**Product**
A tilt-tray parcel sorting robot: it carries one bag across a raised deck and tips it sideways into a chute. We sell fleets to regional parcel depots.

**Why**
Small depots still sort garment bags by hand. They need a sorter that grows one robot at a time.

**Volume and cost**
- 4,000 a year
- Works cost: €1,500 at most
- Tooling: €300,000 in total, earned back over three years

**Load and duty**
- Flat bags up to 360 x 240 mm; normally 5 kg, 15 kg at most
- At least 2.2 m/s; 1.5 m/s² with 5 kg, gentler with 15 kg
- Tips within 1 s, to one side only; bags slide off unaided
- 4 hours on a charge; recharged within 10 minutes

**Size and mass**
- Turns on the spot inside a 600 mm deck cell
- Open edge of the tray no higher than 230 mm, for loading by hand
- 15 kg at most, so one person can lift it off

**Must fit**
- Deck joints with steps up to 2 mm
- Chute openings flush with the deck; the robot parks within 20 mm of the edge
- Deck tags (13.56 MHz) and magnets, read from 10 to 20 mm
- Charger: 27 V, 45 A, two level contact rows 70 and 84 mm above the deck

**Safety and environment**
- Nobody is on the deck while robots run
- The fleet's radio stop halts a robot within 2.5 m, even if its main controller hangs
- Indoors, dry, with lint from the bags

**Our shop**
We are a robot assembler with a sheet-metal shop. The line uses hand tools and has no time for measuring or shimming.

## Design

**What the brief loads**

I take 12 kg for the robot, so it weighs 17 kg with a normal bag and 27 kg with the heaviest. With the heaviest bag in the middle, the driven wheels share at most 265 N. As that bag goes over the lip, the wheel below it sees half the robot and the whole bag: 59 + 147 N, or about 210 N. At 1.5 m/s² with 5 kg, each of two wheels on 75 mm tyres needs 17 x 1.5 x 0.0375 / 2 = 0.48 N m, plus rolling drag. Tipping 15 kg and stopping safely are the other hard cases.

**Turning inside one cell**

The driven wheels stand at mid-length, with a castor at each end. The body is 474 x 368 mm with round corners, and its farthest point lies 251 mm from the turning centre, so it sweeps a 502 mm circle. Driven wheels at the tail with one castor at the nose would save a castor. But with the axle 60 mm from the tail, the nose alone sweeps 828 mm.

Two driven wheels and two rigid castors would rock on deck joints and lift a tyre. So the tail castor hangs on a trailing arm, with 4.5 mm of travel up and 3 mm down at its spring. The spring gives about 5 N/mm x 6 mm = 30 N. More force would hold the nose castor down better, but would take weight off the tyres.

**Tray and hinge**

The tray's floor rises 9.5° to the lip, so a bag stays in while the robot turns. Tipping by 46° leaves a slope of 36.5°, enough for friction up to tan 36.5° = 0.74. The hinge lies 86 mm from the centre line toward the lip and 148 mm high. With the hinge 25 mm further back, the lip would swing down into the shell's side before full tilt.

**Lifting 15 kg**

The load's centre, 22 mm above the floor, lies 82 mm behind the hinge: 150 N x 0.082 = 12.3 N m, and about 1.5 more for the tray. A gearmotor on the hinge itself would have to give 13.8 N m, and the 42 mm, 100:1 unit is rated at 10. So it turns a crank of 19 mm throw, which pushes two 72.5 mm links. The hinge gets at least 1.7 times the crank's torque, which leaves 13.8 / 1.7 = 8.1 N m for the motor. The crank turns 97°, or 0.32 s at its full 51 rpm, before ramps. At rest the tray sits on two rubber pads, but a 15 kg bag set on the lip by hand, 94 mm ahead of the hinge, tips it with 13.8 N m against its own 1.5. So before release the tilt motor must get a brake that holds with the power off, with at least 12.3 / 1.7 / 100 = 0.07 N m at the motor's own shaft. Two things are still to be worked out: a unit slim enough to clear the castor arm as it rises, and an output on the motor's driver that frees the brake only while the tray moves. A coil of 8 W, say, left on all the time would cut the charge to 108 / 33 = 3.3 h.

The links push a bracket on a 40 x 15 mm aluminium tube, riveted across a 3 mm aluminium carrier. With 15 kg I estimate 500 N for a one-second stroke. A faster stroke takes more force, so heavy bags get the slower one. As the bag goes over the lip, the links pull instead: 147 N x 0.1 m / 0.029 m, again about 500 N.

**Wheel drives**

The motor gives 0.125 N m at 5,100 rpm. Through 8:1, with 5% lost, that is 0.95 N m and 640 rpm, or 2.5 m/s. A 10:1 stage would give only 2.0 m/s.

The wheel's weight stays off the gearbox. A 12 mm steel shaft runs in a double-row bearing in an aluminium bracket, and a jaw coupling joins it to the motor. At the bearing's edge the shaft sees 210 N x 23.5 mm = 4.9 N m, or 29 MPa.

**Chassis without shims**

A 3 mm aluminium base plate is the datum for every unit. A cast base would hold its own seats, but would take a large share of the tooling money. Laser-cut sheet needs none.

The drive brackets, bridges and tilt frame each carry two dowels. One enters a round hole in the plate; the other enters a 6 x 4.05 mm slot that points at that hole, so scatter in their distance does no harm. Two steel side rails carry the tray's load from the bridges to the wheels. One bridge pattern serves both ends.

**How the pieces are made**

- Tray and skirt (ABS) and shell (PC-ABS) are injection moulded. Thermoforming has cheaper tools, but needs trimming and gives no bosses. Over 12,000 robots, the whole tooling budget comes to €25 each. Moulding asks for draft and even walls: 2.5 mm in shell and skirt, 3 mm in the tray.
- Bridges, tilt frame, the castors' stool, arm and yoke, and battery straps are laser-cut and bent steel, with an inside radius of one thickness.
- Drive brackets, crank, hinge posts and link bracket are sawn from aluminium profile, so only bores, holes, the posts' forks and the crank's keyway are machined.
- Shafts, pins and sleeves are turned. The hubs are die-cast, with the tyres moulded on and keyed by flutes.
- Flap, collars and foam pads are die-cut.

Gearmotors, couplings, bearings, rod ends, castors, battery and most sensors are bought. All three gearmotors share one 42 mm motor size, which helps the cost.

**Power and the stop signal**

A 24 V, 4.5 Ah pack holds 108 Wh, or 4.3 h at an assumed mean of 25 W. At 45 A it fills in about 6 minutes. That rate is ten times its capacity per hour, which is why I take lithium titanate.

The stop signal has its own receiver. After 0.07 s without the fleet's enable signal, it tells the motor drivers to brake. After 1.6 s a relay cuts motor power. The main controller can hold neither.

**Cables**

All motors and sensors sit on the chassis, so no cable crosses a moving joint. Most leads end in plugs, and the longest are tied to the board deck and to adhesive mounts. The aerial stands on the main board, so the shell lifts off free.

**Assembly and service**

The drives go on the base plate first, then tail castor, skirt, nose castor, floor sensors and tilt unit. Charging block, boards, bridges, battery and wheels follow. The shell is lowered over posts and links and screwed from above. The carrier is pinned on, one link is connected, and the other's turnbuckle is turned until its screw runs in freely. The tray comes last.

The shell has no hatch. Reaching battery or boards means taking off tray, carrier and shell, which I accept with a pack rated for 10,000 cycles.

**Check against the brief**

- 600 mm cell: met, 502 mm.
- Open edge 230 mm: met, 203 mm.
- Loading by hand: missed. The height suits it, but it is not safe without the tilt motor's brake and a guard at the loading place.
- Bag 360 x 240 mm: met. The flat floor is 273 mm deep and about 400 mm wide, narrowing to 352 at the lip, where it has no side walls.
- 15 kg lift: met with the load at mid-floor, 8.1 of 10 N m. A small 15 kg bag against the back wall draws on the motor's 15 N m peak; to be tested.
- 2.2 m/s: met, 2.5.
- 1.5 m/s² with 5 kg: met on torque; grip to be tested. I estimate that the nose castor lifts at 1.9 m/s², but at 1.0 with 15 kg, so heavy bags must travel gently.
- Tip within 1 s: to be tested.
- Bags sliding off into the chute: to be tested. The tipped lip reaches only 5 mm beyond the wheel's face, so the bag's own speed must carry it over the parking gap.
- 2 mm steps: met by travel with a normal bag in the middle: even in reverse the wheels can rise 4.5 x 100 / 122 = 3.7 mm before sag, where 2 is needed; to be tested with 15 kg. After the estimated sag, the tail castor's wheels can then rise about 3 mm going forward, where up to 2.3 is needed, but only about 2 in reverse, where 2 is needed. Hollows over about 2 mm, or less with heavy bags, can unload a tyre. More rise takes a longer neck on the spring guide, which is still to be worked out.
- Tag and magnet reading: boards 18 mm above the deck; range to be tested.
- Charger: met for position, with 10 mm high strips centred 69.8 and 84.3 mm above the deck; recharge about 6 minutes, to be tested.
- 4 hours: to be tested, since 25 W is an assumption.
- 15 kg limit: about 12 kg, to be weighed.
- Stop within 2.5 m: 1.9 m from 2.2 m/s by estimate, to be tested. That takes about 1.4 m/s², which in reverse would lift the nose castor with 15 kg, so a lower speed and a softer ramp must be worked out for that case.
- Lint: sealed wheel bearings and a slit flap under the links' slots; to be tested.
- No measuring or shimming: not yet met. Dowels, slots and the second link's turnbuckle need neither, but nothing sets the first link's length: the line must get a jig with pins 72.5 mm apart. The crank's home sensor is screwed through its nut until it touches the screw head that it senses, then turned back twice: 2 x 0.5 mm of thread leave a 1 mm gap, within its range of 1.5 mm.
- Hand tools: not shown. Bearings, dowels and clinch nuts are pressed in and inserts melted in; who does this ahead of the line has to be settled.
- Cost and tooling: not costed; prices for bought units, pieces and moulds must be added up before release. Shared motors, sheet chassis and common bridges serve them.

The gap under the tray has no guard and can pinch a hand, and the robot has no bumper or stop button. Both rest on the deck staying closed to people, which does not cover loading by hand. Before release, the loading place must therefore get a guard that lets hands reach the robot only while its wheels and tray are held still. Still to be worked out are how the guard holds one robot, since the radio stop halts the whole fleet, and how it keeps hands away until that robot stands. The model still lacks both this guard and the tilt motor's brake.

design.py (build123d, millimetres) builds the pieces and their assembly, and ends with product, the parts list, where each made piece names the folder of its shop programs. Its other words: bodies: what moves as one, the first standing still; joins: how the copies of a body hold; joints: a tree, each at 0 in the pose drawn; loose: taken away before the rest moves; stops: copies that meet at the end of a range; loops: pins that close a linkage; rolls: how it runs on the floor; springs: their two ends; order: each copy with the way it comes from, and how far; show: about six seconds of the product at work; set: formed after fitting; along: threaded on before the wire is fixed; prop: only held or worked on; carries: the load of its use; yearly: how many are made in a year; spec: the ratings, loads, sizes and flows of such a product; drives: what moves each axis; tools: tool points with their payload; harnesses: wires and cables with their ends, holds and runs, cut to length. Part 1 of 4:

FILE: design.py
import functools
import math

from build123d import *

# Tilt-tray parcel sorting robot. The nose points to -x, and the tray tips to +y.

UP, DOWN = (Align.CENTER, Align.CENTER, Align.MIN), (Align.CENTER, Align.CENTER, Align.MAX)
BOTH = (-1, 1)
PITCH = {2: 0.4, 2.5: 0.45, 3: 0.5, 4: 0.7, 5: 0.8, 6: 1}  # ISO 261 coarse
CLEAR = {2: 2.4, 2.5: 2.9, 3: 3.4, 4: 4.5, 5: 5.5, 6: 6.6}  # ISO 273 medium
CLINCH_HOLE = {3: 4.2, 4: 5.4, 5: 6.4}  # self-clinching nuts and standoffs
THICK, THIN = 3, 2  # sheet; the inside radius of a bend is one thickness
DOWEL_PRESS = 0.02  # a hole that holds an ISO 2338 m6 dowel is reamed so much under size
DOWEL_SLOT = (6, 4.05)  # in the base plate, for the second dowel of each pair: it takes up the scatter of their distance


def sin(angle):
    return math.sin(math.radians(angle))


def cos(angle):
    return math.cos(math.radians(angle))


def tan(angle):
    return math.tan(math.radians(angle))


def crossing(a, ra, b, rb):
    """Where circles about a and b meet, on the left of the way from a to b."""
    d = math.dist(a, b)
    along = (ra ** 2 - rb ** 2 + d ** 2) / (2 * d)
    aside, u, v = math.sqrt(ra ** 2 - along ** 2), (b[0] - a[0]) / d, (b[1] - a[1]) / d
    return a[0] + along * u - aside * v, a[1] + along * v + aside * u


def heading(a, b):
    return math.degrees(math.atan2(b[1] - a[1], b[0] - a[0]))


def polar(centre, r, angle):
    return centre[0] + r * cos(angle), centre[1] + r * sin(angle)


# Body in plan: bowed sides and ends, joined by round corners
LENGTH, WIDTH = 474, 368
END_R, SIDE_R, CORNER_R = 360, 2500, 78
END_HUB, SIDE_HUB = (LENGTH / 2 - END_R, 0), (0, WIDTH / 2 - SIDE_R)
CORNER_HUB = crossing(END_HUB, END_R - CORNER_R, SIDE_HUB, SIDE_R - CORNER_R)

# Shell
SHELL_LOW, SHELL_TOP, SHELL_EDGE_R = 42, 131, 30
WALL, DRAFT = 2.5, 1.5
ROOT_R, TIGHT_R = WALL / 2, 1  # inside corners of mouldings; the smaller beside a screw's head or a narrow floor
SHUT_OFF = 3  # the lean of a notch's sides, where the mould's halves shut on each other
WAVE_HIGH, WAVE_HALF, WAVE_EASE = 78, 155, 50
NOSE_EDGE, NOSE_FLAT, TAIL_EDGE, END_WAVE_HALF = 51, 20, 85, 160
NOTCH_W, NOTCH_TOP = 80, 94
POCKET_W, POCKET_FLOOR, PILLAR_INSET = 10, 109, 13.5
POCKET_X, NOSE_POCKET_ANGLE, TAIL_POCKET_ANGLE = 60, 72, 28
WINDOW_TOP, WINDOW_BAND, WINDOW_LOW, WINDOW_HALF, WINDOW_MIDDLE, WINDOW_SLANT = 104, 91, 79, 154, 56, 8
WINDOW_GAP, WINDOW_RIM, WINDOW_RIM_T, WINDOW_GLUE = 0.2, 4, 1.5, 0.03
LINK_X, LINK_SLOT_W, LINK_SLOT_Y, SLOT_R = (-54, -118), 13, (22, 140), 3
SLOT_LEAD = 1.2  # under each slot, for the link's eye as the shell goes on
LINK_MIDDLE = sum(LINK_X) / 2
LAMP_Y, LAMP_Z, LAMP_HOLE = -48, 99, 4
SHELL_RIBS_X, SHELL_RIBS_Y, SHELL_RIB_HALF, SHELL_RIB_H, RIB = (-25, 50, 125), (-60, 10), 135, 4, 1.4
FLAP_SLOT_L = LINK_SLOT_Y[1] - LINK_SLOT_Y[0]
FLAP, FLAP_T, FLAP_OPEN, FLAP_OPEN_W, FLAP_SLIT = (95, FLAP_SLOT_L + 12, 5), 1, 50, 16, 3.2

# Skirt and base plate
CLEARANCE, SKIRT_INSET, SKIRT_EDGE_R, SKIRT_LAP = 10, 6.5, 9, 9
WELL_R = 43
WELL_Y, WELL_NOTCH = 156, 23
BASE_LOW, REBATE_INSET, LEDGE_INSET, BASE_GAP = 12, 19, 26, 0.6
BASE_TOP = BASE_LOW + THICK
PILLAR_L, BOSS_D, BOSS_WEB, INSERT_D, INSERT_L = 80, 9, 6.5, 5, 6
PILLAR_FOOT = POCKET_FLOOR - WALL - PILLAR_L
LEDGE_BOSS_TOP = BASE_TOP + WALL + INSERT_L
CORNER_SCREW = polar(CORNER_HUB, CORNER_R - LEDGE_INSET + 1, 45)
SKIRT_SCREWS = [(i * CORNER_SCREW[0], j * CORNER_SCREW[1]) for i in BOTH for j in BOTH] + [(-205, j * 50) for j in BOTH] + [(209, 0)]
SKIRT_SLOT = (5.5, CLEAR[4])  # in the base plate; they point at its middle and take up the scatter of the skirt's shrinkage

# Tray
TRAY_HALF, TRAY_BACK_HALF, TRAY_BACK, TRAY_TOP = 204, 123, -196, 335
KNEE_Y, KNEE_Z, TRAY_SLOPE = -120, 150, 9.5
TRAY_WALL, TRAY_DRAFT, TRAY_BLEND_R, TRAY_CORNER_R, TRAY_CREASE_R, TRAY_EDGE_R = 3, 1, 60, 220, 10, 4.5
WALL_CURVE = [(14, TRAY_TOP), (82, TRAY_TOP), (120, 272)]
WALL_END, LIP_Y, LIP_HALF = 128, 180, 176
FLOOR = Plane((0, KNEE_Y, KNEE_Z), (1, 0, 0), (0, -sin(TRAY_SLOPE), cos(TRAY_SLOPE)))
TRAY_SCREWS = [(i * 100, 140 + j * 60) for i in BOTH for j in BOTH]  # M5 on 200 x 120
DIMPLE_D, DIMPLE_H, DIMPLE_SLANT, GATE_PAD = 13, 3, 30, 8
SLEEVE_D, SLEEVE_HOLE = 8.5, 9.2  # steel sleeves keep the screws' preload off the plastic

PARCEL, PARCEL_AT, PARCEL_SLIDE = (360, 230, 44), 130, 250  # a flat mailing bag

# Hinge, rests and bridges
POST_X, POST, REST_Y, REST_TOP = 182, 16, -48, 159
HINGE = (86, 148)
TILT = 46  # the crank's dead centre lies a degree further, so the lip cannot strike the shell
HINGE_D, PIN_PLAY, FORK_W, FORK_DEPTH, FORK_LEAD = 8, 0.04, 6.5, 18, 1
POST_THREAD, POST_DOWEL, POST_DOWEL_OFF, POST_DOWEL_DEPTH = 6, 3, 5, 5
CLIP_GROOVE, CLIP_T, CLIP_D, CLIP_PLAY, PIN_END = 6, 0.7, 12, 0.2, 1.6  # DIN 6799 size 6
CLIP_AT = POST / 2 + CLIP_PLAY
PIN_HALF = CLIP_AT + CLIP_T + PIN_END
BUSH_OD, BUSH_L, BUSH_FLANGE, BUSH_T = 10, 5.5, 15, 1
BRIDGE_W, BRIDGE_T, BRIDGE_HALF, BRIDGE_TOP, FOOT, FOOT_HOLE, FOOT_MIDDLE = 36, 4, 103, 126, 19, 12, -2
BRIDGE_X = POST_X + POST / 2 - BRIDGE_W / 2
BRIDGE_HOLES = [(FOOT_MIDDLE + i * 9, j * (BRIDGE_HALF + FOOT_HOLE)) for i in BOTH for j in BOTH]
FOOT_DOWELS = [(FOOT_MIDDLE, j * (BRIDGE_HALF + FOOT_HOLE)) for j in BOTH]
POST_DOWELS = [(-POST_DOWEL_OFF, j * POST_DOWEL_OFF) for j in BOTH]
BRIDGE_DOWELS = [(POST_X - BRIDGE_X + x, j * HINGE[0] + y) for j in BOTH for x, y in POST_DOWELS]
POST_HOLES, REST_HOLES = [[(POST_X - BRIDGE_X, j * y) for j in BOTH] for y in (HINGE[0], REST_Y)]
PAD_D, PAD_H = 15, 10
REST_L = REST_TOP - PAD_H - BRIDGE_TOP
COLLAR, COLLAR_T, COLLAR_HOLE = (36, 24, 4), 2, POST + 0.5

# Switch panel, in the shell's top behind the tray
SWITCH_X, PANEL, PANEL_GAP = 211, (17, 63, 2), 0.5
PANEL_HOLES = [(9, j * 22) for j in BOTH]  # from the middle of the bridge
SWITCH_HOLE, SWITCH_BEZEL = (11, 30), (14, 33)
SWITCH_DEPTH, SWITCH_TAB_L, SWITCH_TABS, SWITCH_THROW = 19, 8, (-10, 0), 20

# Carrier, in its own plane under the tray's floor
CARRIER = FLOOR.offset(-DIMPLE_H)
LUG = CARRIER.to_local_coords(Vector(0, *HINGE))
LUG_W, LUG_OUT = 18, POST_X + BUSH_L / 2 - BUSH_T
LUG_ROOT, LUG_GUSSET = 26, (7, 12)  # width in the bend, close under the tray, and the depths between which it narrows
CARRIER_BACK, CARRIER_BACK_HALF, CARRIER_WAIST, CARRIER_FRONT = 66, 116, 148, 217
CARRIER_WINDOW, CARRIER_WINDOW_Y = (120, 50, 10), 108
CARRIER_HALF, LUG_BACK = LUG_OUT - 2 * THICK - 2, LUG.Y + LUG_W / 2 - LUG_ROOT
CARRIER_CORNER_R, CARRIER_EDGE = 3, 0.3  # the cut edges that a hand can meet are broken so much
APRON_HALF, APRON_H, APRON_SLANT = 86, 15, 14
APRON_Y = CARRIER_FRONT + 2 + 1.5 * THICK
TUBE_W, TUBE_H, TUBE_WALL, TUBE_HALF, TUBE_Y = 40, 15, 2, 170, 170  # carries the links' push to both lugs
RIVET_HOLE, RIVETS = 4.1, [(i * x, j * 11) for x in (50, 160) for i in BOTH for j in BOTH]

# Wheel drive, along its axle from the gearmotor's face
TYRE_D, TYRE_W, TYRE_EDGE_R, WHEEL_FACE_Y = 75, 25, 3, 186
AXLE_Z = TYRE_D / 2
HUB_D, DISH_D, DISH_FLOOR_D, DISH_DEPTH, HUB_PCD = 52, 47, 35, 8, 23
HUB_HOLES = [polar((0, 0), HUB_PCD / 2, 60 + 120 * k) for k in range(3)]
HUB_WEB, HUB_RIDGE_D, HUB_RIDGE_R, TYRE_LIP, HUB_DRAFT = 4, 59, 1, 3, 2
FLUTES, FLUTE_D, FLUTE_PCD = 12, 5, 60  # across the hub's ridge; the tyre fills them and is keyed against turning
MOTOR_D, MOTOR_PILOT, MOTOR_PILOT_H, MOTOR_PCD, MOTOR_THREAD = 42, 25, 2, 35, 10  # 42 mm gearbox face
MOTOR_L, ENCODER_L, WHEEL_GEAR_L, TILT_GEAR_L = 61, 8, 32, 58  # the motor gives 0.125 N m at 5100 rpm without end
MOTOR_HOLES = [polar((0, 0), MOTOR_PCD / 2, 45 + 90 * k) for k in range(4)]
OUTLET_OFF, OUTLET_H = 5, MOTOR_D / 2 + 2
MOTOR_SHAFT, MOTOR_SHAFT_L = 8, 13
COUPLING_D, COUPLING_HUB, SPIDER_L, SPIDER_ARM, SPIDER_CORE = 20, 10, 10, 4.5, 10.5  # jaw coupling size 9
CLAMP_SCREW, CLAMP_OFF, CLAMP_SEAT, CLAMP_SLIT = 2.5, 7.5, 2.5, 1
SHAFT_FROM, SHAFT_NECK = MOTOR_SHAFT_L + SPIDER_L, 10
NECK_KEY, NECK_KEY_SUNK, NECK_KEY_ROOM, NECK_KEY_L = 3, 1.8, 1.4, 8  # DIN 6885 A
NECK_KEY_AT = SHAFT_FROM + COUPLING_HUB / 2
SHAFT_D, BEARING_D, BEARING_W = 12, 28, 12  # double-row bearing 3001
SEAT_D, HOUSING_D, RELIEF_D, RELIEF_W = 12.01, 27.98, 11.5, 1.5  # k6, N7, and the run-out for grinding
HEAD_D, HEAD_FROM, SHOULDER = 16, SHAFT_FROM + COUPLING_HUB, 35
SPACER_L, SPACER_BORE, SPACER_EDGE, FLANGE_D, FLANGE_L, SLIP, LEAD_IN = 8, 12.1, 0.3, 32, 16, 0.02, 0.5
BRACKET_L = SHOULDER + BEARING_W
FLANGE_AT = BRACKET_L + SPACER_L
WEB_AT = FLANGE_AT + FLANGE_L
WHEEL_FACE = WEB_AT + HUB_WEB + DISH_DEPTH
SHAFT_END, END_THREAD_L = WEB_AT + HUB_WEB - 0.5, 10
MOTOR_Y = WHEEL_FACE_Y - WHEEL_FACE
KEY, KEY_SUNK, KEY_ROOM, KEY_L = 4, 2.5, 1.8, 10  # DIN 6885 A
KEY_AT = FLANGE_AT + KEY_L / 2 + 0.5
BRACKET_W, BRACKET_R, BRACKET_FOOT, BRACKET_FOOT_T = 36, 5, 35, 7
BRACKET_SCREWS = [(i * 27, BRACKET_L / 2 + j * 16) for i in BOTH for j in BOTH]
BRACKET_DOWELS, DOWEL_D = [(x, BRACKET_L / 2) for x, _ in BRACKET_SCREWS[::2]], 4

# Side rails: they carry the bridges' load to the wheels, and shut the bearings in
RAIL_Y, RAIL_HALF, RAIL_CROWN, RAIL_HOLE = MOTOR_Y + BRACKET_L, 150, 40, 20
RAIL_LOW, RAIL_H, RAIL_END_H = 4.5, 40.5, 18  # over the base plate
RAIL_FOOT, RAIL_HOLES = (38, 17), [(i * x, -10) for x in (120, 142) for i in BOTH]

# Tilt drive: y, z of the crank's axis and of the link's upper eye
CRANK_AXIS, CRANK_THROW, LINK_L = (60, 84), 19, 72.5
LINK_TOP = (44, 143)  # at rest the link bracket lies 5 over the shell
CRANK_PIN = crossing(LINK_TOP, LINK_L, CRANK_AXIS, CRANK_THROW)
LINK_TOP_TIPPED = polar(HINGE, math.dist(HINGE, LINK_TOP), heading(HINGE, LINK_TOP) - TILT)
CRANK_REST = heading(CRANK_AXIS, CRANK_PIN)
CRANK_TURN = heading(CRANK_AXIS, crossing(LINK_TOP_TIPPED, LINK_L, CRANK_AXIS, CRANK_THROW)) - CRANK_REST
EYE_BORE, EYE_D, EYE_W, BALL_D, BALL_W, EYE_REACH, EYE_THREAD = 6, 18, 6.75, 12.7, 9, 30, 12  # ISO 12240-4 series K
LINK_WASHER, LINK_STUD_L, LINK_HEX = 1.6, 34, (8, 4.5)  # a turnbuckle stud; its hexagon across flats, and its length
LINK_WASHER_D, FELT_T = 12, 3.5  # a felt ring rubs on each lower eye, so that a loose link stays where it is put
FELT_SQUEEZED = LINK_WASHER + (BALL_W - EYE_W) / 2
CRANK_L = LINK_X[0] - LINK_X[1] - BALL_W - 2 * LINK_WASHER
CRANK_HUB_R, CRANK_TIP_R, CRANK_THREAD, CRANK_GRUB = 14, 8, 12, 8
TILT_FACE_X, TILT_FRAME_L, TILT_FRAME_Y = -38, 112, (70, 122)
TILT_FAR_X = TILT_FACE_X - TILT_FRAME_L
TILT_SHAFT_L, TILT_KEY_L, STUB_L, CHEEK_R = 40, 16, 55, (25, 17)
TILT_KEY_AT = TILT_SHAFT_L - 1 - TILT_KEY_L / 2
TILT_SCREWS = [(TILT_FACE_X - TILT_FRAME_L / 2 + i * 36, y) for i in BOTH for y in (96, 113)]
TILT_DOWELS = [(TILT_FACE_X - TILT_FRAME_L / 2 + i * 36, 80) for i in BOTH]
STUB_BEARING_D, STUB_BEARING_W, STUB_FLANGE_D, STUB_FLANGE_T, SEAT_LEAD = 21, 5, 23, 1.1, 0.3  # bearing F6801
# Two sleeves shut the crank in between the shoulder of the gearmotor's shaft and the stub's bearing, which is pushed home against them and bonded
CRANK_SLEEVE_D, TILT_SHOULDER, STUB_FLANGE_GAP = 15, 2.5, 0.5
STUB_X = TILT_FAR_X - STUB_FLANGE_GAP - STUB_FLANGE_T
MOTOR_SLEEVE_L = TILT_FACE_X - TILT_SHOULDER - LINK_MIDDLE - CRANK_L / 2
STUB_SLEEVE_L = LINK_MIDDLE - CRANK_L / 2 - STUB_X - STUB_BEARING_W
HOME_L, HOME_GAP, HOME_HEAD = 38, 1, (10, 4)  # the sensor sees a hexagon head, and its nuts set the gap
EAR = CARRIER.to_local_coords(Vector(0, *LINK_TOP))
EAR_R, EAR_L, EAR_AXIS = 7, CRANK_L + 2 * LINK_WASHER, (TUBE_Y - EAR.Y, -EAR.Z - THICK - TUBE_H)
EAR_SCREWS, EAR_ACCESS, EAR_THREADS = [(i * 17, 0) for i in BOTH], 10.5, (13, 10)  # depths for the eyes and for the tube

# Castors; the one at the tail hangs on a sprung arm
CASTOR_X, CASTOR_D, CASTOR_W, CASTOR_WHEEL_W, CASTOR_H, CASTOR_TRAIL = 156, 40, 40, 13, 58, 16
NOSE_CASTOR_X = -166  # far out, so that it takes little weight off the tyres
CASTORS_X = (NOSE_CASTOR_X, CASTOR_X)
CASTOR_PLATE, CASTOR_PLATE_T, CASTOR_RACE, CASTOR_OPENING = 38, 2, 9, 86
CASTOR_HOLES = [(i * 14, j * 14) for i in BOTH for j in BOTH]
STOOL_W, STOOL_HALF = 46, 48
STOOL_HOLES = [(i * 14, j * (STOOL_HALF + FOOT_HOLE)) for i in BOTH for j in BOTH]
RANGER_OUT, RANGER_Z, RANGER_HOLES, RANGER_TAB = 47, 90, 36, 48
RANGER_BODY, RANGER_H, RANGER_EAR, LENS_D, LENS_SPAN, BAFFLE_T = (30, 15, 3), 16, 2.5, 9, 14, 3
ARM_W, ARM_EAR_R, ARM_TIP_R, ARM_WAIST, ARM_FLARE_X, SPRING_Y = 43.5, 8, 12, (-38, 8), -64, 56
ARM_PIVOT = (40, 36, 42)  # along y, so both of the castor's wheels bear; far ahead, so its force changes little as it swivels
ARM_REACH = CASTOR_X - ARM_PIVOT[0]
PIVOT_D, PIVOT_L, PIVOT_HOLE, PIVOT_BUSH = 6, 50, 6.2, (8, 4, 12)  # the bush's outside, length and flange
YOKE_W, YOKE_D, YOKE_TONGUE_L, YOKE_TONGUE_W = 49.8, 22, 60, 14  # the screw at the tongue's end aims the arm at the spring guide
YOKE_HOLES = [(i * 11, 0) for i in BOTH] + [(0, -YOKE_TONGUE_L)]
STOP_L, STOP_WASHER, GUIDE_NECK, GUIDE_BODY, GUIDE_CAP = 35, 1, (7, 18.5), (12, 21.5), (18, 2)  # diameter and length
GUIDE_FOOT = BASE_TOP + STOP_L + STOP_WASHER
ARM_SLOT, BUFFER_BORE, BUFFER_T = (11, 7.6), 6.4, 4  # the buffers are stretched onto the guide's neck
BUFFERS_AT = (GUIDE_FOOT, GUIDE_FOOT + GUIDE_NECK[1] - BUFFER_T)
SPRING_WIRE, SPRING_D, SPRING_COILS, SPRING_FREE = 1.8, 17, 6, 36  # just strong enough to keep the nose castor down with the standard parcel, so that the tyres keep their grip
SPRING_L = GUIDE_FOOT + GUIDE_NECK[1] + GUIDE_BODY[1] - CASTOR_H - THICK

# Battery and charging contacts
BATTERY, BATTERY_AT = (70, 150, 90), (74, -73)
STRAP_W, FOAM_T, FOAM_SQUEEZED, STRAP_FOOT, STRAP_HOLE = 28, 6, 4, 15, 9
TONGUE_W, TONGUE_L, TONGUE_PLAY, STOP_BAR = 16, 7, 0.6, 6  # the strap hooks into the stop
FOAM = (BATTERY[0] - 10, STRAP_W - 4, 3)
STRAP_HALF, STRAP_H = BATTERY[0] / 2 + 0.3 + THIN, BATTERY[2] + FOAM_SQUEEZED + THIN
STOP_HOLES, STRAP_HOLES = [[(i * (STRAP_HALF + STRAP_HOLE), j * 7) for j in BOTH] for i in BOTH]
BLOCK_FACE_X, BLOCK_LOW, BLOCK_GAP = 236, 60, 0.5
BLOCK_W, BLOCK_H = NOTCH_W - 2 * BLOCK_GAP, NOTCH_TOP - BLOCK_GAP - BLOCK_LOW
BLOCK_RECESS, BLOCK_FOOT, BLOCK_SCREW, BLOCK_SCREW_Y, BLOCK_FOOT_T = 10, 42, 35, 30, 3
STRIP, STRIP_R, STRIP_Z, STRIP_STUDS = (72, 10, 2), 2, (10, 24.5), 22
RECESS_R = 0.4  # all the room that a strip leaves on its recess's floor
BLOCK_BACK, BLOCK_DRAFT = BLOCK_RECESS + WALL, 0.5
BLOCK_LEAN = (BLOCK_SCREW - 4 - BLOCK_BACK) * tan(BLOCK_DRAFT)
LAMP_D, LAMP_EAR, RING_T = 3, 9, 0.8

# Boards and floor sensors
BOARD_T, BOARD_HOLE, BOARD_INSET = 1.6, 3.2, 4
DECK_PILLAR_L, BOARD_STANDOFF = 50, 10
DECK_Z = BASE_TOP + DECK_PILLAR_L
BOARD_Z = DECK_Z + BOARD_STANDOFF
DECK = [(34, -28), (-34, -28), (-34, 26), (-54, 26), (-54, -28), (-128, -28), (-128, -54), (-151, -54), (-151, -135), (-128, -152),
        (-115, -152), (-115, -138), (-93, -138), (-93, -152), (34, -152)]  # cut back under the stop receiver's aerial
DECK_PILLARS = [(-141, -122), (-108, -50), (-48, -134), (27, -46)]
MAIN_BOARD, MAIN_AT = (156, 54), (-48, -124)
DRIVER_BOARD, DRIVERS_AT = (50, 66), [(MAIN_AT[0] + k * 53, -62) for k in (-1, 0, 1)]
SENSOR_TIES, MOTOR_TIES, TIE_SLOT, TIE_SPAN = [(-140, -88), (-140, -62)], [(-44, 16), (-44, -4)], (6, 3), 8
MOUNT, MOUNT_H = 19, 4.5
AERIAL, AERIAL_PIN, AERIAL_HOLE, AERIAL_AT = (7, 18), (0.8, 3), 1, (-20, -22)  # it stands on the main board, so no lead ties the shell
HOLDER, HOLDER_X, HOLDER_WALL, HOLDER_FLANGE, HOLDER_SEAT = (66, 66), -68, 2, (93, 72), 18
HOLDER_HOLES = [(i * 41, j * 27) for i in BOTH for j in BOTH]
FLOOR_BOARD, FLOOR_BOARD_X, READER, READER_X, SENSOR_HOLES = (19, 58), -20, (38, 58), 10.5, 25
FLOOR_BOARD_HOLES, SENSOR_HOLE = [(0, j * SENSOR_HOLES) for j in BOTH], 2.4


def board_holes(size):
    """A hole in each corner, and a pair in the middle of a long board."""
    steps = (-1, 0, 1) if size[0] > 100 else BOTH
    return [(i * (size[0] / 2 - BOARD_INSET), j * (size[1] / 2 - BOARD_INSET)) for i in steps for j in BOTH]


def moved(points, origin, way=1):
    return [(origin[0] + way * x, origin[1] + way * y) for x, y in points]


def pocket_places():
    """The shell's screws: x, y and the way out through the wall."""
    side = math.degrees(math.acos(POCKET_X / (SIDE_R - PILLAR_INSET)))
    arcs = [(-1, SIDE_HUB, SIDE_R, side), (1, SIDE_HUB, SIDE_R, side), (-1, CORNER_HUB, CORNER_R, NOSE_POCKET_ANGLE), (1, CORNER_HUB, CORNER_R, TAIL_POCKET_ANGLE)]
    spots = [(i, polar(hub, r - PILLAR_INSET, angle), angle) for i, hub, r, angle in arcs]
    return [(i * x, j * y, j * (90 + i * (angle - 90))) for i, (x, y), angle in spots for j in BOTH]


POCKETS = pocket_places()
PILLARS = [(x, y) for x, y, _ in POCKETS]
BOARD_SCREWS = moved(board_holes(MAIN_BOARD), MAIN_AT) + [p for origin in DRIVERS_AT for p in moved(board_holes(DRIVER_BOARD), origin)]
DRIVE_SCREWS = [(x, j * (MOTOR_Y + z)) for j in BOTH for x, z in BRACKET_SCREWS]
DRIVE_DOWELS = [(x, j * (MOTOR_Y + z)) for j in BOTH for x, z in BRACKET_DOWELS]
BRIDGE_SCREWS = [p for i in BOTH for p in moved(BRIDGE_HOLES, (i * BRIDGE_X, 0), i)]
BRIDGE_PINS = [p for i in BOTH for p in moved(FOOT_DOWELS, (i * BRIDGE_X, 0), i)]
BASE_DOWELS = DRIVE_DOWELS + BRIDGE_PINS + TILT_DOWELS
DOWEL_HOLES = BASE_DOWELS[::2]
DOWEL_SLOTS = [(spot, heading(hole, spot) % 180) for hole, spot in zip(DOWEL_HOLES, BASE_DOWELS[1::2])]  # each points at its round hole
RAIL_SCREWS = [p for j in BOTH for p in moved(RAIL_HOLES, (0, j * RAIL_Y), j)]
STOOL_SCREWS = moved(STOOL_HOLES, (NOSE_CASTOR_X, 0))
YOKE_SCREWS = moved([(-y, x) for x, y in YOKE_HOLES], ARM_PIVOT)
STOP_SCREWS, STRAP_SCREWS = moved(STOP_HOLES, BATTERY_AT), moved(STRAP_HOLES, BATTERY_AT)
HOLDER_SCREWS = moved(HOLDER_HOLES, (HOLDER_X, 0))
SENSOR_SCREWS = [(x, j * SENSOR_HOLES) for x in (FLOOR_BOARD_X, READER_X) for j in BOTH]
BLOCK_PILLARS = [(BLOCK_FACE_X - BLOCK_SCREW, j * BLOCK_SCREW_Y) for j in BOTH]
BASE_NUTS_M5 = DRIVE_SCREWS + TILT_SCREWS
BASE_NUTS_M4 = BRIDGE_SCREWS + RAIL_SCREWS + STOOL_SCREWS + YOKE_SCREWS + STOP_SCREWS + STRAP_SCREWS + HOLDER_SCREWS + BLOCK_PILLARS + DECK_PILLARS + [(CASTOR_X, SPRING_Y)]


# ---------------------------------------------------------------- shared sketches and cutters

def place(point, z=(0, 0, 1), x=None):
    """A place whose z points the given way."""
    return Plane(point, x or ((0, 1, 0) if z[0] else (1, 0, 0)), z).location


def plan(inset):
    """The body's outline, inset all round."""
    end = polar(END_HUB, END_R - inset, heading(END_HUB, CORNER_HUB))
    side = polar(SIDE_HUB, SIDE_R - inset, heading(SIDE_HUB, CORNER_HUB))
    corners = [(end[0], -end[1]), end, side, (-side[0], side[1]), (-end[0], end[1])]
    with BuildSketch() as outline:
        with BuildLine():
            for way in BOTH:
                points = moved(corners, (0, 0), way)
                for a, b, r in zip(points, points[1:], (END_R, CORNER_R, SIDE_R, CORNER_R)):
                    RadiusArc(a, b, inset - r)
        make_face()
    return outline.sketch


def bent(points, thickness):
    """The section of a bent sheet whose middle runs through the points."""
    with BuildSketch() as section:
        with BuildLine():
            FilletPolyline(*points, radius=1.5 * thickness)
        trace(line_width=thickness)
    return section.sketch


def hat(half, height, foot, thickness):
    """A top hat that stands on its two feet; the sizes are outside sizes."""
    t = thickness / 2
    return bent([(-half - foot, t), (t - half, t), (t - half, height - t), (half - t, height - t), (half - t, t), (half + foot, t)], thickness)


def channel(width, height, thickness):
    """A U that lies on its web; the sizes are outside sizes."""
    t = thickness / 2
    return bent([(t - width / 2, height), (t - width / 2, t), (width / 2 - t, t), (width / 2 - t, height)], thickness)


def tangent(point, centre, r, hand):
    """Where a line from the point touches a circle, on its left (1) or right (-1)."""
    return polar(centre, r, heading(centre, point) - hand * math.degrees(math.acos(r / math.dist(point, centre))))


def cheek(left, right, root, centre, r):
    """An upright that keeps its width up to root and then runs to a round head."""
    with BuildSketch() as outline:
        Polygon((left, 0), (right, 0), (right, root), tangent((right, root), centre, r, -1), tangent((left, root), centre, r, 1), (left, root), align=None)
        with Locations(centre):
            Circle(r)
    return outline.sketch


def turned(*profile):
    """A solid of revolution about z, from (radius, z) corners."""
    with BuildPart() as part:
        with BuildSketch(Plane.XZ):
            Polygon(*profile, align=None)
        revolve(axis=Axis.Z)
    return part.part


def ring(bore, outside, length, edge=0.0):
    a, b = bore / 2, outside / 2
    if not edge:
        return turned((a, 0), (b, 0), (b, length), (a, length))
    return turned((a, edge), (a + edge, 0), (b - edge, 0), (b, edge), (b, length - edge), (b - edge, length), (a + edge, length), (a, length - edge))


def drill_point(d):
    return d / 2 / tan(59)


def drilled(d, depth):
    """A blind hole down from z = 0."""
    return turned((0, 0), (0, -depth - drill_point(d)), (d / 2, -depth), (d / 2, 0))


def tapped(d, depth):
    """A blind thread down from z = 0, drilled three pitches deeper."""
    core, floor = d - PITCH[d], -depth - 3 * PITCH[d]
    return turned((0, 0), (0, floor - drill_point(core)), (core / 2, floor), (core / 2, -depth), (d / 2, -depth), (d / 2, 0))


def countersink(d, lead=LEAD_IN):
    """The lead-in of a bore that runs down from z = 0."""
    return turned((0, 0), (0, -lead), (d / 2, -lead), (d / 2 + lead, 0))


def key_shape(width, length):
    """A key with round ends, DIN 6885 A, that lies along x."""
    with BuildPart() as key:
        with BuildSketch():
            SlotOverall(length, width)
        extrude(amount=width)
    return key.part


def on_shaft(y, z):
    """The place of a key whose bed lies at y in a shaft along z."""
    return place((0, y, z), (0, 1, 0), (0, 0, 1))


def creases(part):
    """The edges at which two faces meet at an angle."""
    normals = {}
    for face in part.faces():
        for edge in face.edges():
            normals.setdefault(edge, []).append(face.normal_at(edge @ 0.5))
    return [edge for edge, pair in normals.items() if pair[0].get_angle(pair[-1]) > 1]


def tie_slots():
    with BuildSketch() as slots:
        with GridLocations(TIE_SPAN, 0, 2, 1):
            SlotOverall(*TIE_SLOT, rotation=90)
    return slots.sketch


# ---------------------------------------------------------------- covers

@functools.cache
def under_wave(lift):
    """All that lies below the shell's lower edge, raised by lift."""
    low, high, far = SHELL_LOW + lift, WAVE_HIGH + lift, LENGTH
    with BuildPart() as below:
        with BuildSketch(Plane.XZ):
            with BuildLine():
                for i in BOTH:
                    Bezier((0, high), (i * WAVE_EASE, high), (i * (WAVE_HALF - WAVE_EASE), low), (i * WAVE_HALF, low))
                Polyline((WAVE_HALF, low), (far, low), (far, -far), (-far, -far), (-far, low), (-WAVE_HALF, low))
            make_face()
        extrude(amount=far, both=True)
        for i, peak, flat in ((1, TAIL_EDGE + lift, NOTCH_W / 2 - 2), (-1, NOSE_EDGE + lift, NOSE_FLAT / 2)):
            with BuildSketch(Plane.YZ.offset(i * (WAVE_HALF + 5))):
                with BuildLine():
                    for j in BOTH:
                        Bezier((j * flat, peak), (j * (END_WAVE_HALF - 25), low + (peak - low) / 5), (j * (END_WAVE_HALF + 10), low - 0.5))
                    Line((-flat, peak), (flat, peak))
                    Line((-END_WAVE_HALF - 10, low - 0.5), (END_WAVE_HALF + 10, low - 0.5))
                make_face()
            extrude(amount=far / 2, dir=(i, 0, 0))
    return below.part


@functools.cache
def shell_dome(depth):
    """The shell's smooth body, depth under its outside."""
    start = SHELL_LOW - 2
    with BuildPart() as dome:
        extrude(Plane.XY.offset(start) * plan(depth), amount=SHELL_TOP - depth - start, dir=(0, 0, 1), taper=DRAFT)
        fillet(dome.edges().group_by(Axis.Z)[-1], SHELL_EDGE_R - depth)
    return dome.part


@functools.cache
def shell_body(depth):
    """The same with the screw pockets."""
    with BuildPart() as pockets:
        with BuildSketch(Plane.XY.offset(POCKET_FLOOR - depth)):
            with Locations(*[Location((*polar((x, y), PILLAR_INSET, angle), 0), angle) for x, y, angle in POCKETS]):
                SlotCenterToCenter(2 * PILLAR_INSET, POCKET_W + 2 * depth)
        extrude(amount=SHELL_EDGE_R, taper=-DRAFT)
        fillet(pockets.edges().group_by(Axis.Z)[0], TIGHT_R + depth)
    with BuildPart() as body:
        add(shell_dome(depth))
        add(pockets.part, mode=Mode.SUBTRACT)
    return body.part


def window_prism(grow):
    """The nose window's outline, drawn out along x."""
    half = [(WINDOW_MIDDLE - WINDOW_SLANT, WINDOW_LOW), (WINDOW_MIDDLE, WINDOW_BAND), (WINDOW_HALF - WINDOW_SLANT, WINDOW_BAND), (WINDOW_HALF, WINDOW_TOP)]
    with BuildPart() as prism:
        with BuildSketch(Plane.YZ.offset(-POST_X)) as outline:
            Polygon(*half, *[(-y, z) for y, z in half[::-1]], align=None)
            if grow:
                offset(amount=grow, kind=Kind.INTERSECTION)
            fillet(outline.vertices(), 1.5)
        extrude(amount=-LENGTH / 4)
    return prism.part


def lamp_hole():
    with BuildPart() as pin:
        with Locations(place((LENGTH / 2 - 15, LAMP_Y, LAMP_Z), (1, 0, 0))):
            Cylinder(LAMP_HOLE / 2, 18, align=UP)
    return pin.part


def tail_notch(root, mouth, grow=0.0):
    """The room of the charging block in the walls at the tail; it widens from its root to its mouth."""
    way = 1 if mouth > root else -1
    half = [(NOTCH_W / 2 + grow, root - way * grow), (NOTCH_W / 2 + grow + abs(mouth - root) * tan(SHUT_OFF), mouth)][::way]
    with BuildPart() as notch:
        with BuildSketch(Plane.YZ.offset(LENGTH / 2 - REBATE_INSET)):
            Polygon(*half, *[(-y, z) for y, z in half[::-1]], align=None)
        extrude(amount=LENGTH / 4)
    return notch.part


def make_shell():
    with BuildPart() as hollow:
        add(shell_body(WALL))
        fillet([e for e in creases(hollow.part) if e.center().Z > WINDOW_TOP], ROOT_R)
    with BuildPart() as shell:
        add(shell_body(0))
        add(hollow.part, mode=Mode.SUBTRACT)
        add(under_wave(0), mode=Mode.SUBTRACT)
        add(tail_notch(NOTCH_TOP, 0), mode=Mode.SUBTRACT)
        add(window_prism(0), mode=Mode.SUBTRACT)
        add(lamp_hole(), mode=Mode.SUBTRACT)
        for spots, size in (([(x, 0) for x in SHELL_RIBS_X], (RIB, 2 * SHELL_RIB_HALF)), ([(0, -y) for y in SHELL_RIBS_Y], (2 * SHELL_RIB_HALF, RIB))):
            with BuildSketch(Plane((0, 0, SHELL_TOP - WALL), (1, 0, 0), (0, 0, -1))):
                with Locations(*spots):
                    Rectangle(*size)
            extrude(amount=SHELL_RIB_H, taper=1)
        roots = shell.edges().filter_by_position(Axis.Z, SHELL_TOP - WALL - 0.01, SHELL_TOP - WALL + 0.01)
        fillet([e for e in roots if max(abs(e.center().X), abs(e.center().Y)) < SHELL_RIB_HALF + 1], WALL / 4)
        with BuildSketch(Plane.XY.offset(SHELL_TOP - 4 * WALL)):  # ways for posts, links and switch panel
            with Locations(*[(i * POST_X, HINGE[0]) for i in BOTH]):
                RectangleRounded(POST + 2, POST + 2, 1)
            with Locations(*[(i * POST_X, REST_Y) for i in BOTH]):
                Circle(POST / 2 + 1)
            with Locations(*[(x, sum(LINK_SLOT_Y) / 2) for x in LINK_X]):
                RectangleRounded(LINK_SLOT_W, FLAP_SLOT_L, SLOT_R)
            with Locations((SWITCH_X, 0)):
                RectangleRounded(PANEL[0] + 2 * PANEL_GAP, PANEL[1] + 2 * PANEL_GAP, PANEL[2] + PANEL_GAP)
        extrude(amount=5 * WALL, mode=Mode.SUBTRACT)
        with BuildSketch(Plane.XY.offset(SHELL_TOP - WALL)):
            with Locations(*[(x, sum(LINK_SLOT_Y) / 2) for x in LINK_X]):
                RectangleRounded(LINK_SLOT_W + 2 * SLOT_LEAD, FLAP_SLOT_L + 2 * SLOT_LEAD, SLOT_R + SLOT_LEAD)
        extrude(amount=WALL, taper=45, mode=Mode.SUBTRACT)
        with Locations(*[(x, y, POCKET_FLOOR) for x, y in PILLARS]):
            Hole(CLEAR[4] / 2, 2 * WALL)
    return shell.part


def make_window():
    """Dark to the eye, and clear to the infrared of the distance sensor behind it."""
    with BuildPart() as rim:
        add(window_prism(WINDOW_RIM))
        add(shell_dome(WALL + WINDOW_GLUE), mode=Mode.INTERSECT)
    with BuildPart() as window:
        add(window_prism(-WINDOW_GAP))
        add(shell_dome(0), mode=Mode.INTERSECT)
        add(rim.part)
        add(shell_dome(WALL + WINDOW_RIM_T), mode=Mode.SUBTRACT)
    return window.part


def make_slot_flap():
    with BuildPart() as flap:
        with BuildSketch():
            RectangleRounded(*FLAP)
            with Locations(*[(x - LINK_MIDDLE, 0) for x in LINK_X]):
                SlotOverall(FLAP_SLOT_L - 2, FLAP_SLIT, rotation=90, mode=Mode.SUBTRACT)
                with Locations((0, (FLAP_OPEN - FLAP_SLOT_L) / 2)):
                    RectangleRounded(FLAP_OPEN_W, FLAP_OPEN, SLOT_R, mode=Mode.SUBTRACT)
        extrude(amount=FLAP_T)
    return flap.part


def collar(opening):
    """Covers the gap between a post and the shell."""
    with BuildPart() as cover:
        with BuildSketch():
            RectangleRounded(*COLLAR)
            add(opening, mode=Mode.SUBTRACT)
        extrude(amount=COLLAR_T)
    return cover.part


def make_hinge_collar():
    return collar(RectangleRounded(COLLAR_HOLE, COLLAR_HOLE, LEAD_IN))


def make_rest_collar():
    return collar(Circle(COLLAR_HOLE / 2))


def make_switch_panel():
    """Lies on the tail bridge, whose middle is at x = 0."""
    out = SWITCH_X - BRIDGE_X
    with BuildPart() as panel:
        with BuildSketch():
            RectangleRounded(out + PANEL[0] / 2, *PANEL[1:], align=(Align.MIN, Align.CENTER))
            with Locations((out, 0)):
                RectangleRounded(*SWITCH_HOLE, 0.5, mode=Mode.SUBTRACT)
            with Locations(*PANEL_HOLES):
                Circle(3 / 2, mode=Mode.SUBTRACT)  # M3
        extrude(amount=THIN)
    return panel.part


def arch(r, start, length, draft, back_draft, edge_r=0.0):
    """A round-headed opening about both ends of the axle, open below; edge_r rounds it into its back."""
    foot = r / cos(draft) + AXLE_Z * tan(draft)
    with BuildPart() as opening:
        with BuildSketch(Plane.XZ.offset(start)):
            Polygon((-foot, 0), (foot, 0), polar((0, AXLE_Z), r, draft), polar((0, AXLE_Z), r, 180 - draft), align=None)
            with Locations((0, AXLE_Z)):
                Circle(r)
        extrude(amount=length)
        split(bisect_by=Plane.XY)
        split(bisect_by=Plane((0, -start, 0), (1, 0, 0), (0, -cos(back_draft), -sin(back_draft))))
        if edge_r:
            fillet([e for e in opening.faces().sort_by(Axis.Y)[-1].edges() if e.center().Z > 1], edge_r)
        mirror(about=Plane.XZ)
    return opening.part


def axle_notch(grow=0.0):
    """The way of each wheel's shaft through the back of its well."""
    return arch(WELL_NOTCH + grow, WELL_Y - 3 * WALL, 5 * WALL, SHUT_OFF, SHUT_OFF)


@functools.cache
def skirt_body(depth):
    """The skirt as a solid tub, depth under its outside, with the base plate's rebate and the wheel wells."""
    with BuildPart() as body:
        extrude(Plane.XY.offset(CLEARANCE + depth) * plan(SKIRT_INSET + depth), amount=SHELL_TOP, dir=(0, 0, 1), taper=-DRAFT)
        fillet(body.edges().group_by(Axis.Z)[0], SKIRT_EDGE_R - depth)
        extrude(plan(REBATE_INSET - depth - BASE_TOP * tan(DRAFT)), amount=BASE_TOP + depth, dir=(0, 0, 1), taper=DRAFT, mode=Mode.SUBTRACT)
        add(arch(WELL_R + depth, WELL_Y - depth, WELL_R, DRAFT, 1, ROOT_R + depth), mode=Mode.SUBTRACT)
    return body.part


def make_skirt():
    with BuildPart() as bosses:
        for spots, top in ((PILLARS, PILLAR_FOOT), (SKIRT_SCREWS, LEDGE_BOSS_TOP)):
            with Locations(*[(x, y, top) for x, y in spots]):
                Cone(BOSS_D / 2 + (top - CLEARANCE) * tan(1), BOSS_D / 2, top - CLEARANCE, align=DOWN)
        with BuildSketch(Plane.XY.offset(PILLAR_FOOT)):  # webs tie the pillars' bosses to the wall
            with Locations(*[Location((x, y, 0), angle) for x, y, angle in POCKETS]):
                Rectangle(BOSS_D, BOSS_WEB, align=(Align.MIN, Align.CENTER))
        extrude(amount=CLEARANCE - PILLAR_FOOT, taper=-1)
        add(skirt_body(WALL / 2), mode=Mode.INTERSECT)
    with BuildPart() as hollow:
        add(skirt_body(WALL))
        fillet([e for e in creases(hollow.part) if abs(e.center().X) < WELL_R + 2 * WALL and e.center().Z < SHELL_TOP], TIGHT_R)  # round the wheel wells
    with BuildPart() as skirt:
        add(skirt_body(0))
        add(hollow.part.transform_geometry(Matrix()), mode=Mode.SUBTRACT)  # the inside faces are splines of the same shape
        add(under_wave(SKIRT_LAP), mode=Mode.INTERSECT)
        with BuildSketch(Plane.XY.offset(BASE_LOW)):
            add(plan(LEDGE_INSET))
            with Locations(*SKIRT_SCREWS):
                Circle(BOSS_D / 2 + 2, mode=Mode.SUBTRACT)
            with Locations(*[(0, j * WIDTH / 2) for j in BOTH]):
                RectangleRounded(2 * (WELL_R + 2 * WALL), WIDTH - 2 * (WELL_Y - WALL - 1), 2, mode=Mode.SUBTRACT)
        extrude(amount=THICK + 2 * WALL, mode=Mode.SUBTRACT)
        add(axle_notch(), mode=Mode.SUBTRACT)
        add(tail_notch(BLOCK_LOW - BLOCK_GAP, SHELL_TOP), mode=Mode.SUBTRACT)
        add(bosses.part)
        with Locations(*[(x, y, PILLAR_FOOT) for x, y in PILLARS]):
            Cylinder(INSERT_D / 2, INSERT_L, align=DOWN, mode=Mode.SUBTRACT)
            Cone(2.05, 2.3, INSERT_L + 7, align=DOWN, mode=Mode.SUBTRACT)
        with Locations(*[(x, y, LEDGE_BOSS_TOP) for x, y in SKIRT_SCREWS]):
            Cylinder(INSERT_D / 2, INSERT_L, align=DOWN, mode=Mode.SUBTRACT)
            Cylinder(CLEAR[4] / 2, INSERT_L + WALL, align=DOWN, mode=Mode.SUBTRACT)
    return skirt.part


# ---------------------------------------------------------------- tray and hinge

def floor_z(y, depth=0.0):
    return KNEE_Z + (y - KNEE_Y) * tan(TRAY_SLOPE) + depth / cos(TRAY_SLOPE)


@functools.cache
def tray_body(depth):
    """The tray as a solid, depth under its outside; it runs on past the rim and the lip."""
    front, top, below = LIP_Y + 80, TRAY_TOP + 20, 10
    with BuildPart() as body:
        with BuildSketch(Plane.XY.offset(top)):
            with BuildLine():
                Polyline((TRAY_HALF, KNEE_Y - 2), (TRAY_HALF, front), (-TRAY_HALF, front), (-TRAY_HALF, KNEE_Y - 2))
                RadiusArc((-TRAY_HALF, KNEE_Y - 2), (-TRAY_BACK_HALF, TRAY_BACK), -TRAY_CORNER_R)
                Polyline((-TRAY_BACK_HALF, TRAY_BACK), (0, TRAY_BACK - 65), (TRAY_BACK_HALF, TRAY_BACK))
                RadiusArc((TRAY_BACK_HALF, TRAY_BACK), (TRAY_HALF, KNEE_Y - 2), -TRAY_CORNER_R)
            make_face()
            fillet([v for v in vertices() if abs(v.Y - KNEE_Y + 2) < 0.01], TRAY_CREASE_R)
            offset(amount=(top - KNEE_Z) * tan(TRAY_DRAFT) - depth, kind=Kind.INTERSECTION)
        extrude(amount=KNEE_Z - below - top, taper=TRAY_DRAFT)
        with BuildSketch(Plane.YZ) as side:
            bend = (TRAY_BACK, KNEE_Z + KNEE_Y - TRAY_BACK)
            Polygon((KNEE_Y, KNEE_Z), (2 * front, floor_z(2 * front)), (2 * front, 2 * top), (TRAY_BACK - (2 * top - bend[1]) * tan(TRAY_DRAFT), 2 * top), bend, align=None)
            fillet(side.vertices().sort_by(Axis.X)[1], TRAY_BLEND_R)
            fillet(side.vertices().sort_by(Axis.Y)[0], TRAY_CREASE_R)
            if depth:
                offset(amount=-depth, kind=Kind.INTERSECTION)
        extrude(amount=LENGTH, both=True, mode=Mode.INTERSECT)
        fillet([e for e in creases(body.part) if e.center().Z < top - 1 and e.center().Y < LIP_Y], TRAY_EDGE_R - depth)
        with Locations(FLOOR.offset(depth - DIMPLE_H)):  # dimples sink the screw heads
            with Locations(*TRAY_SCREWS):
                r = DIMPLE_D / 2 + (TRAY_WALL - depth) * tan(45 - DIMPLE_SLANT / 2)
                Cone(r, r + 2 * DIMPLE_H * tan(DIMPLE_SLANT), 2 * DIMPLE_H, align=UP)
    return body.part

@functools.cache
def over_rim():
    """All that lies above the tray's rim and lip."""
    with BuildPart() as above:
        with BuildSketch(Plane.YZ):
            with BuildLine():
                foot = (WALL_END, floor_z(WALL_END, TRAY_WALL))
                Bezier(*WALL_CURVE, foot)
                Polyline(foot, (WIDTH, floor_z(WIDTH, TRAY_WALL)), (WIDTH, 2 * TRAY_TOP), (-WIDTH, 2 * TRAY_TOP), (-WIDTH, TRAY_TOP), WALL_CURVE[0])
            make_face()
        extrude(amount=LENGTH, both=True)
    return above.part


def make_tray():
    with BuildPart() as feet:  # rings that sit on the rest pads, and the pad of the gate
        with Locations(*[(i * POST_X, REST_Y, REST_TOP) for i in BOTH]):
            add(turned((PAD_D / 2 - 2.8, 0), (PAD_D / 2 - 1, 0), (PAD_D / 2 - 0.8, 8), (PAD_D / 2 - 3, 8)))
        with Locations((0, KNEE_Y + GATE_PAD / 2 + 1, KNEE_Z)):
            Cone(GATE_PAD / 2, GATE_PAD / 2 + 0.5, TRAY_WALL, align=UP)
    with BuildPart() as tray:
        add(tray_body(0))
        add(feet.part)
        add(tray_body(TRAY_WALL), mode=Mode.SUBTRACT)
        add(over_rim(), mode=Mode.SUBTRACT)
        with BuildSketch():  # the lip tapers
            wide = TRAY_HALF + 1
            half = [(wide + 10, -WIDTH), (wide + 10, WALL_END - 10 * (LIP_Y - WALL_END) / (wide - LIP_HALF)), (LIP_HALF, LIP_Y)]
            Polygon(*half, *[(-x, y) for x, y in half[::-1]], align=None)
            fillet(vertices().group_by(Axis.Y)[-1], 6)
        extrude(amount=2 * TRAY_TOP, mode=Mode.INTERSECT)
        with Locations(*[FLOOR.from_local_coords((x, y, TRAY_WALL / 2 - DIMPLE_H)) for x, y in TRAY_SCREWS]):
            Hole(SLEEVE_HOLE / 2, TRAY_WALL)
    return tray.part


def make_carrier():
    with BuildPart() as lugs:
        extrude(Plane((0, LUG_BACK + LUG_ROOT / 2, 0), (1, 0, 0), (0, 1, 0)) * channel(2 * LUG_OUT, LUG_W - LUG.Z, THICK), amount=LUG_ROOT / 2, both=True)
        with BuildSketch(Plane.YZ):
            Polygon((LUG.Y, 0), (LUG_BACK, 0), (LUG_BACK, -LUG_GUSSET[0]), (LUG.Y - LUG_W / 2, -LUG_GUSSET[1]), align=None)
            with Locations((LUG.Y, 0)):
                SlotCenterToCenter(-2 * LUG.Z, LUG_W, rotation=90)
            with Locations((LUG.Y, LUG.Z)):
                Circle(BUSH_OD / 2, mode=Mode.SUBTRACT)
        extrude(amount=LENGTH, both=True, mode=Mode.INTERSECT)
    with BuildPart() as apron:  # stiffens the plate over the links
        extrude(Plane.YZ.offset(LINK_MIDDLE) * bent([(CARRIER_FRONT - THICK, -THICK / 2), (APRON_Y, -THICK / 2), (APRON_Y, -APRON_H)], THICK), amount=APRON_HALF, both=True)
        with BuildSketch(Plane.XZ):
            for i in BOTH:
                end = LINK_MIDDLE + i * APRON_HALF
                Polygon(*[(end, -APRON_H), (end, -2 * THICK - 1), (end - i * APRON_SLANT, -APRON_H)][::i], align=None)
        extrude(amount=-WIDTH, mode=Mode.SUBTRACT)
    with BuildPart() as carrier:
        with BuildSketch() as plate:
            half = [(CARRIER_BACK_HALF, CARRIER_BACK), (CARRIER_HALF, CARRIER_WAIST), (CARRIER_HALF, CARRIER_FRONT)]
            Polygon(*half, *[(-x, y) for x, y in half[::-1]], align=None)
            fillet(plate.vertices(), CARRIER_CORNER_R)
            with Locations((0, CARRIER_WINDOW_Y)):
                RectangleRounded(*CARRIER_WINDOW, mode=Mode.SUBTRACT)
        extrude(amount=-THICK)
        add(lugs.part)
        add(apron.part)
        with Locations(*TRAY_SCREWS):
            Hole(CLINCH_HOLE[5] / 2)
        with Locations(*moved(RIVETS, (0, TUBE_Y))):
            Hole(RIVET_HOLE / 2)
        with Locations(*moved(EAR_SCREWS, (LINK_MIDDLE, TUBE_Y))):
            Hole(EAR_ACCESS / 2)
        with Locations(*[place((i * LUG_OUT, LUG.Y, LUG.Z), (i, 0, 0)) for i in BOTH]):
            add(countersink(BUSH_OD), mode=Mode.SUBTRACT)
    return carrier.part


def make_cross_tube():
    with BuildPart() as tube:
        with BuildSketch(Plane.YZ):
            Rectangle(TUBE_W, TUBE_H)
            Rectangle(TUBE_W - 2 * TUBE_WALL, TUBE_H - 2 * TUBE_WALL, mode=Mode.SUBTRACT)
        extrude(amount=TUBE_HALF, both=True)
        screws = moved(EAR_SCREWS, (LINK_MIDDLE, 0))
        for spots, d, wall in ((RIVETS, RIVET_HOLE, UP), (screws, EAR_ACCESS, UP), (screws, CLEAR[5], DOWN)):
            with Locations(*spots):
                Cylinder(d / 2, TUBE_H, align=wall, mode=Mode.SUBTRACT)
    return tube.part


def ear_section():
    return cheek(-TUBE_W / 2, TUBE_W / 2, THICK, EAR_AXIS, EAR_R)


def make_link_bracket():
    """The ball of each link's upper eye is screwed straight against one end."""
    with BuildPart() as bracket:
        extrude(Plane.YZ * ear_section(), amount=EAR_L / 2, both=True)
        with Locations(*[place((i * EAR_L / 2, *EAR_AXIS), (i, 0, 0)) for i in BOTH]):
            add(tapped(EYE_BORE, EAR_THREADS[0]), mode=Mode.SUBTRACT)
        with Locations(*[place((*spot, 0), (0, 0, -1)) for spot in EAR_SCREWS]):
            add(tapped(5, EAR_THREADS[1]), mode=Mode.SUBTRACT)
    return bracket.part


def post_section():
    with BuildSketch() as section:
        Rectangle(POST, HINGE[1] - BRIDGE_TOP, align=(Align.CENTER, Align.MIN))
        with Locations((0, HINGE[1] - BRIDGE_TOP)):
            Circle(POST / 2)
    return section.sketch


def make_hinge_post():
    axis = HINGE[1] - BRIDGE_TOP
    with BuildPart() as post:
        extrude(Plane.YZ * post_section(), amount=POST / 2, both=True)
        with Locations((0, 0, axis + POST / 2 - FORK_DEPTH)):
            Box(FORK_W, 2 * POST, 2 * POST, align=UP, mode=Mode.SUBTRACT)
            Cylinder(POST_THREAD / 2, POST, align=DOWN, mode=Mode.SUBTRACT)
        with BuildSketch(Plane.XZ):  # the fork's mouth
            with Locations((0, axis + POST / 2)):
                Trapezoid(FORK_W + 2 * FORK_LEAD, FORK_LEAD, 45, rotation=180, align=(Align.CENTER, Align.MIN))
        extrude(amount=POST, both=True, mode=Mode.SUBTRACT)
        with Locations(*[place((i * POST / 2, 0, axis), (i, 0, 0)) for i in BOTH]):
            CounterSinkHole(HINGE_D / 2, HINGE_D / 2 + LEAD_IN, POST / 2, 90)
        with Locations(*[place((*spot, 0), (0, 0, -1)) for spot in POST_DOWELS]):
            add(drilled(POST_DOWEL - DOWEL_PRESS, POST_DOWEL_DEPTH + 1), mode=Mode.SUBTRACT)
    return post.part


def make_hinge_pin():
    r, groove = (HINGE_D - PIN_PLAY) / 2, CLIP_T + 0.05
    half = [(r, CLIP_AT), (CLIP_GROOVE / 2, CLIP_AT), (CLIP_GROOVE / 2, CLIP_AT + groove), (r, CLIP_AT + groove), (r, PIN_HALF - LEAD_IN), (r - LEAD_IN, PIN_HALF), (0, PIN_HALF)]
    return turned(*half, *[(x, -z) for x, z in half[::-1]])


def make_rest_post():
    with BuildPart() as post:
        Cylinder(POST / 2, REST_L, align=UP)
        chamfer(post.edges().filter_by(GeomType.CIRCLE), LEAD_IN)
        Hole(4 / 2)  # M4 through
    return post.part


def make_bridge():
    """Fits either end, so it has the posts' holes on both sides."""
    height = BRIDGE_TOP - BASE_TOP
    with BuildPart() as bridge:
        extrude(Plane.YZ * hat(BRIDGE_HALF, height, FOOT, BRIDGE_T), amount=BRIDGE_W / 2, both=True)
        tips = [e for e in bridge.edges().filter_by(Axis.Z) if abs(e.center().Y) > BRIDGE_HALF + FOOT - 1]
        fillet(tips, 8)
        for spots, d in ((BRIDGE_HOLES + REST_HOLES, CLEAR[4]), (POST_HOLES, CLEAR[POST_THREAD]), (PANEL_HOLES, CLEAR[3]),
                         (BRIDGE_DOWELS, POST_DOWEL), (FOOT_DOWELS, DOWEL_D - DOWEL_PRESS)):
            with Locations(*spots):
                Hole(d / 2)
    return bridge.part


# ---------------------------------------------------------------- tilt drive

def make_tilt_frame():
    """The gearmotor's face lies on x = 0."""
    axis = (CRANK_AXIS[0], CRANK_AXIS[1] - BASE_TOP)
    with BuildPart() as outline:
        for way, r in zip((1, -1), CHEEK_R):
            extrude(Plane.YZ.offset(-TILT_FRAME_L / 2) * cheek(*TILT_FRAME_Y, 5 * THICK, axis, r), amount=TILT_FRAME_L, dir=(way, 0, 0))
        sensor = (CRANK_PIN[0], CRANK_PIN[1] - BASE_TOP)
        extrude(Plane.YZ.offset(-TILT_FRAME_L / 2) * cheek(*TILT_FRAME_Y, 5 * THICK, sensor, 9), amount=TILT_FRAME_L, dir=(-1, 0, 0))
    with BuildPart() as frame:
        extrude(Pos(-TILT_FRAME_L / 2, 0) * (Plane.XZ * channel(TILT_FRAME_L, SHELL_TOP, THICK)), amount=WIDTH, both=True)
        add(outline.part, mode=Mode.INTERSECT)
        with BuildSketch(Plane.YZ):
            with Locations(axis):
                Circle(MOTOR_PILOT / 2)
                with Locations(*MOTOR_HOLES):
                    Circle(CLEAR[4] / 2)
        extrude(amount=-THICK, mode=Mode.SUBTRACT)
        with BuildSketch(Plane.YZ.offset(-TILT_FRAME_L)):
            with Locations(axis):
                Circle(STUB_BEARING_D / 2)
            with Locations(sensor):
                Circle(CLEAR[5] / 2)
        extrude(amount=THICK, mode=Mode.SUBTRACT)
        for x, way, d in ((0, 1, MOTOR_PILOT), (-TILT_FRAME_L, -1, STUB_BEARING_D)):
            with Locations(place((x, *axis), (way, 0, 0))):
                add(countersink(d, SEAT_LEAD), mode=Mode.SUBTRACT)
        for spots, d in ((TILT_SCREWS, CLEAR[5]), (TILT_DOWELS, DOWEL_D - DOWEL_PRESS)):
            with Locations(*moved(spots, (-TILT_FACE_X, 0))):
                Hole(d / 2)
    return frame.part


def crank_section():
    flank = math.degrees(math.acos((CRANK_HUB_R - CRANK_TIP_R) / CRANK_THROW))
    hub, tip = [polar((0, 0), CRANK_HUB_R, j * flank) for j in BOTH], [polar((CRANK_THROW, 0), CRANK_TIP_R, j * flank) for j in BOTH]
    with BuildSketch() as section:
        with BuildLine():
            ThreePointArc(hub[1], (-CRANK_HUB_R, 0), hub[0])
            Line(hub[0], tip[0])
            ThreePointArc(tip[0], (CRANK_THROW + CRANK_TIP_R, 0), tip[1])
            Line(tip[1], hub[1])
        make_face()
    return section.sketch


def make_crank():
    """One long crank with a link at each end. The keyway faces away from the throw."""
    with BuildPart() as crank:
        extrude(crank_section(), amount=CRANK_L / 2, both=True)
        Hole(SHAFT_D / 2)
        chamfer([e for e in crank.edges().filter_by(GeomType.CIRCLE) if abs(e.radius - SHAFT_D / 2) < 0.01], LEAD_IN)
        Box(SHAFT_D / 2 + KEY_ROOM, KEY, CRANK_L, align=(Align.MAX, Align.CENTER, Align.CENTER), mode=Mode.SUBTRACT)
        with Locations(*[place((CRANK_THROW, 0, k * CRANK_L / 2), (0, 0, k)) for k in BOTH]):
            add(tapped(EYE_BORE, CRANK_THREAD), mode=Mode.SUBTRACT)
        with Locations(*[place((0, 0, k * (CRANK_L / 2 - CRANK_GRUB)), (0, 1, 0)) for k in BOTH]):
            Cylinder(5 / 2, CRANK_HUB_R + 1, align=UP, mode=Mode.SUBTRACT)  # M5 set screws
    return crank.part


def make_motor_sleeve():
    return ring(SPACER_BORE, CRANK_SLEEVE_D, MOTOR_SLEEVE_L, SPACER_EDGE)


def make_stub_sleeve():
    return ring(SPACER_BORE, CRANK_SLEEVE_D, STUB_SLEEVE_L, SPACER_EDGE)
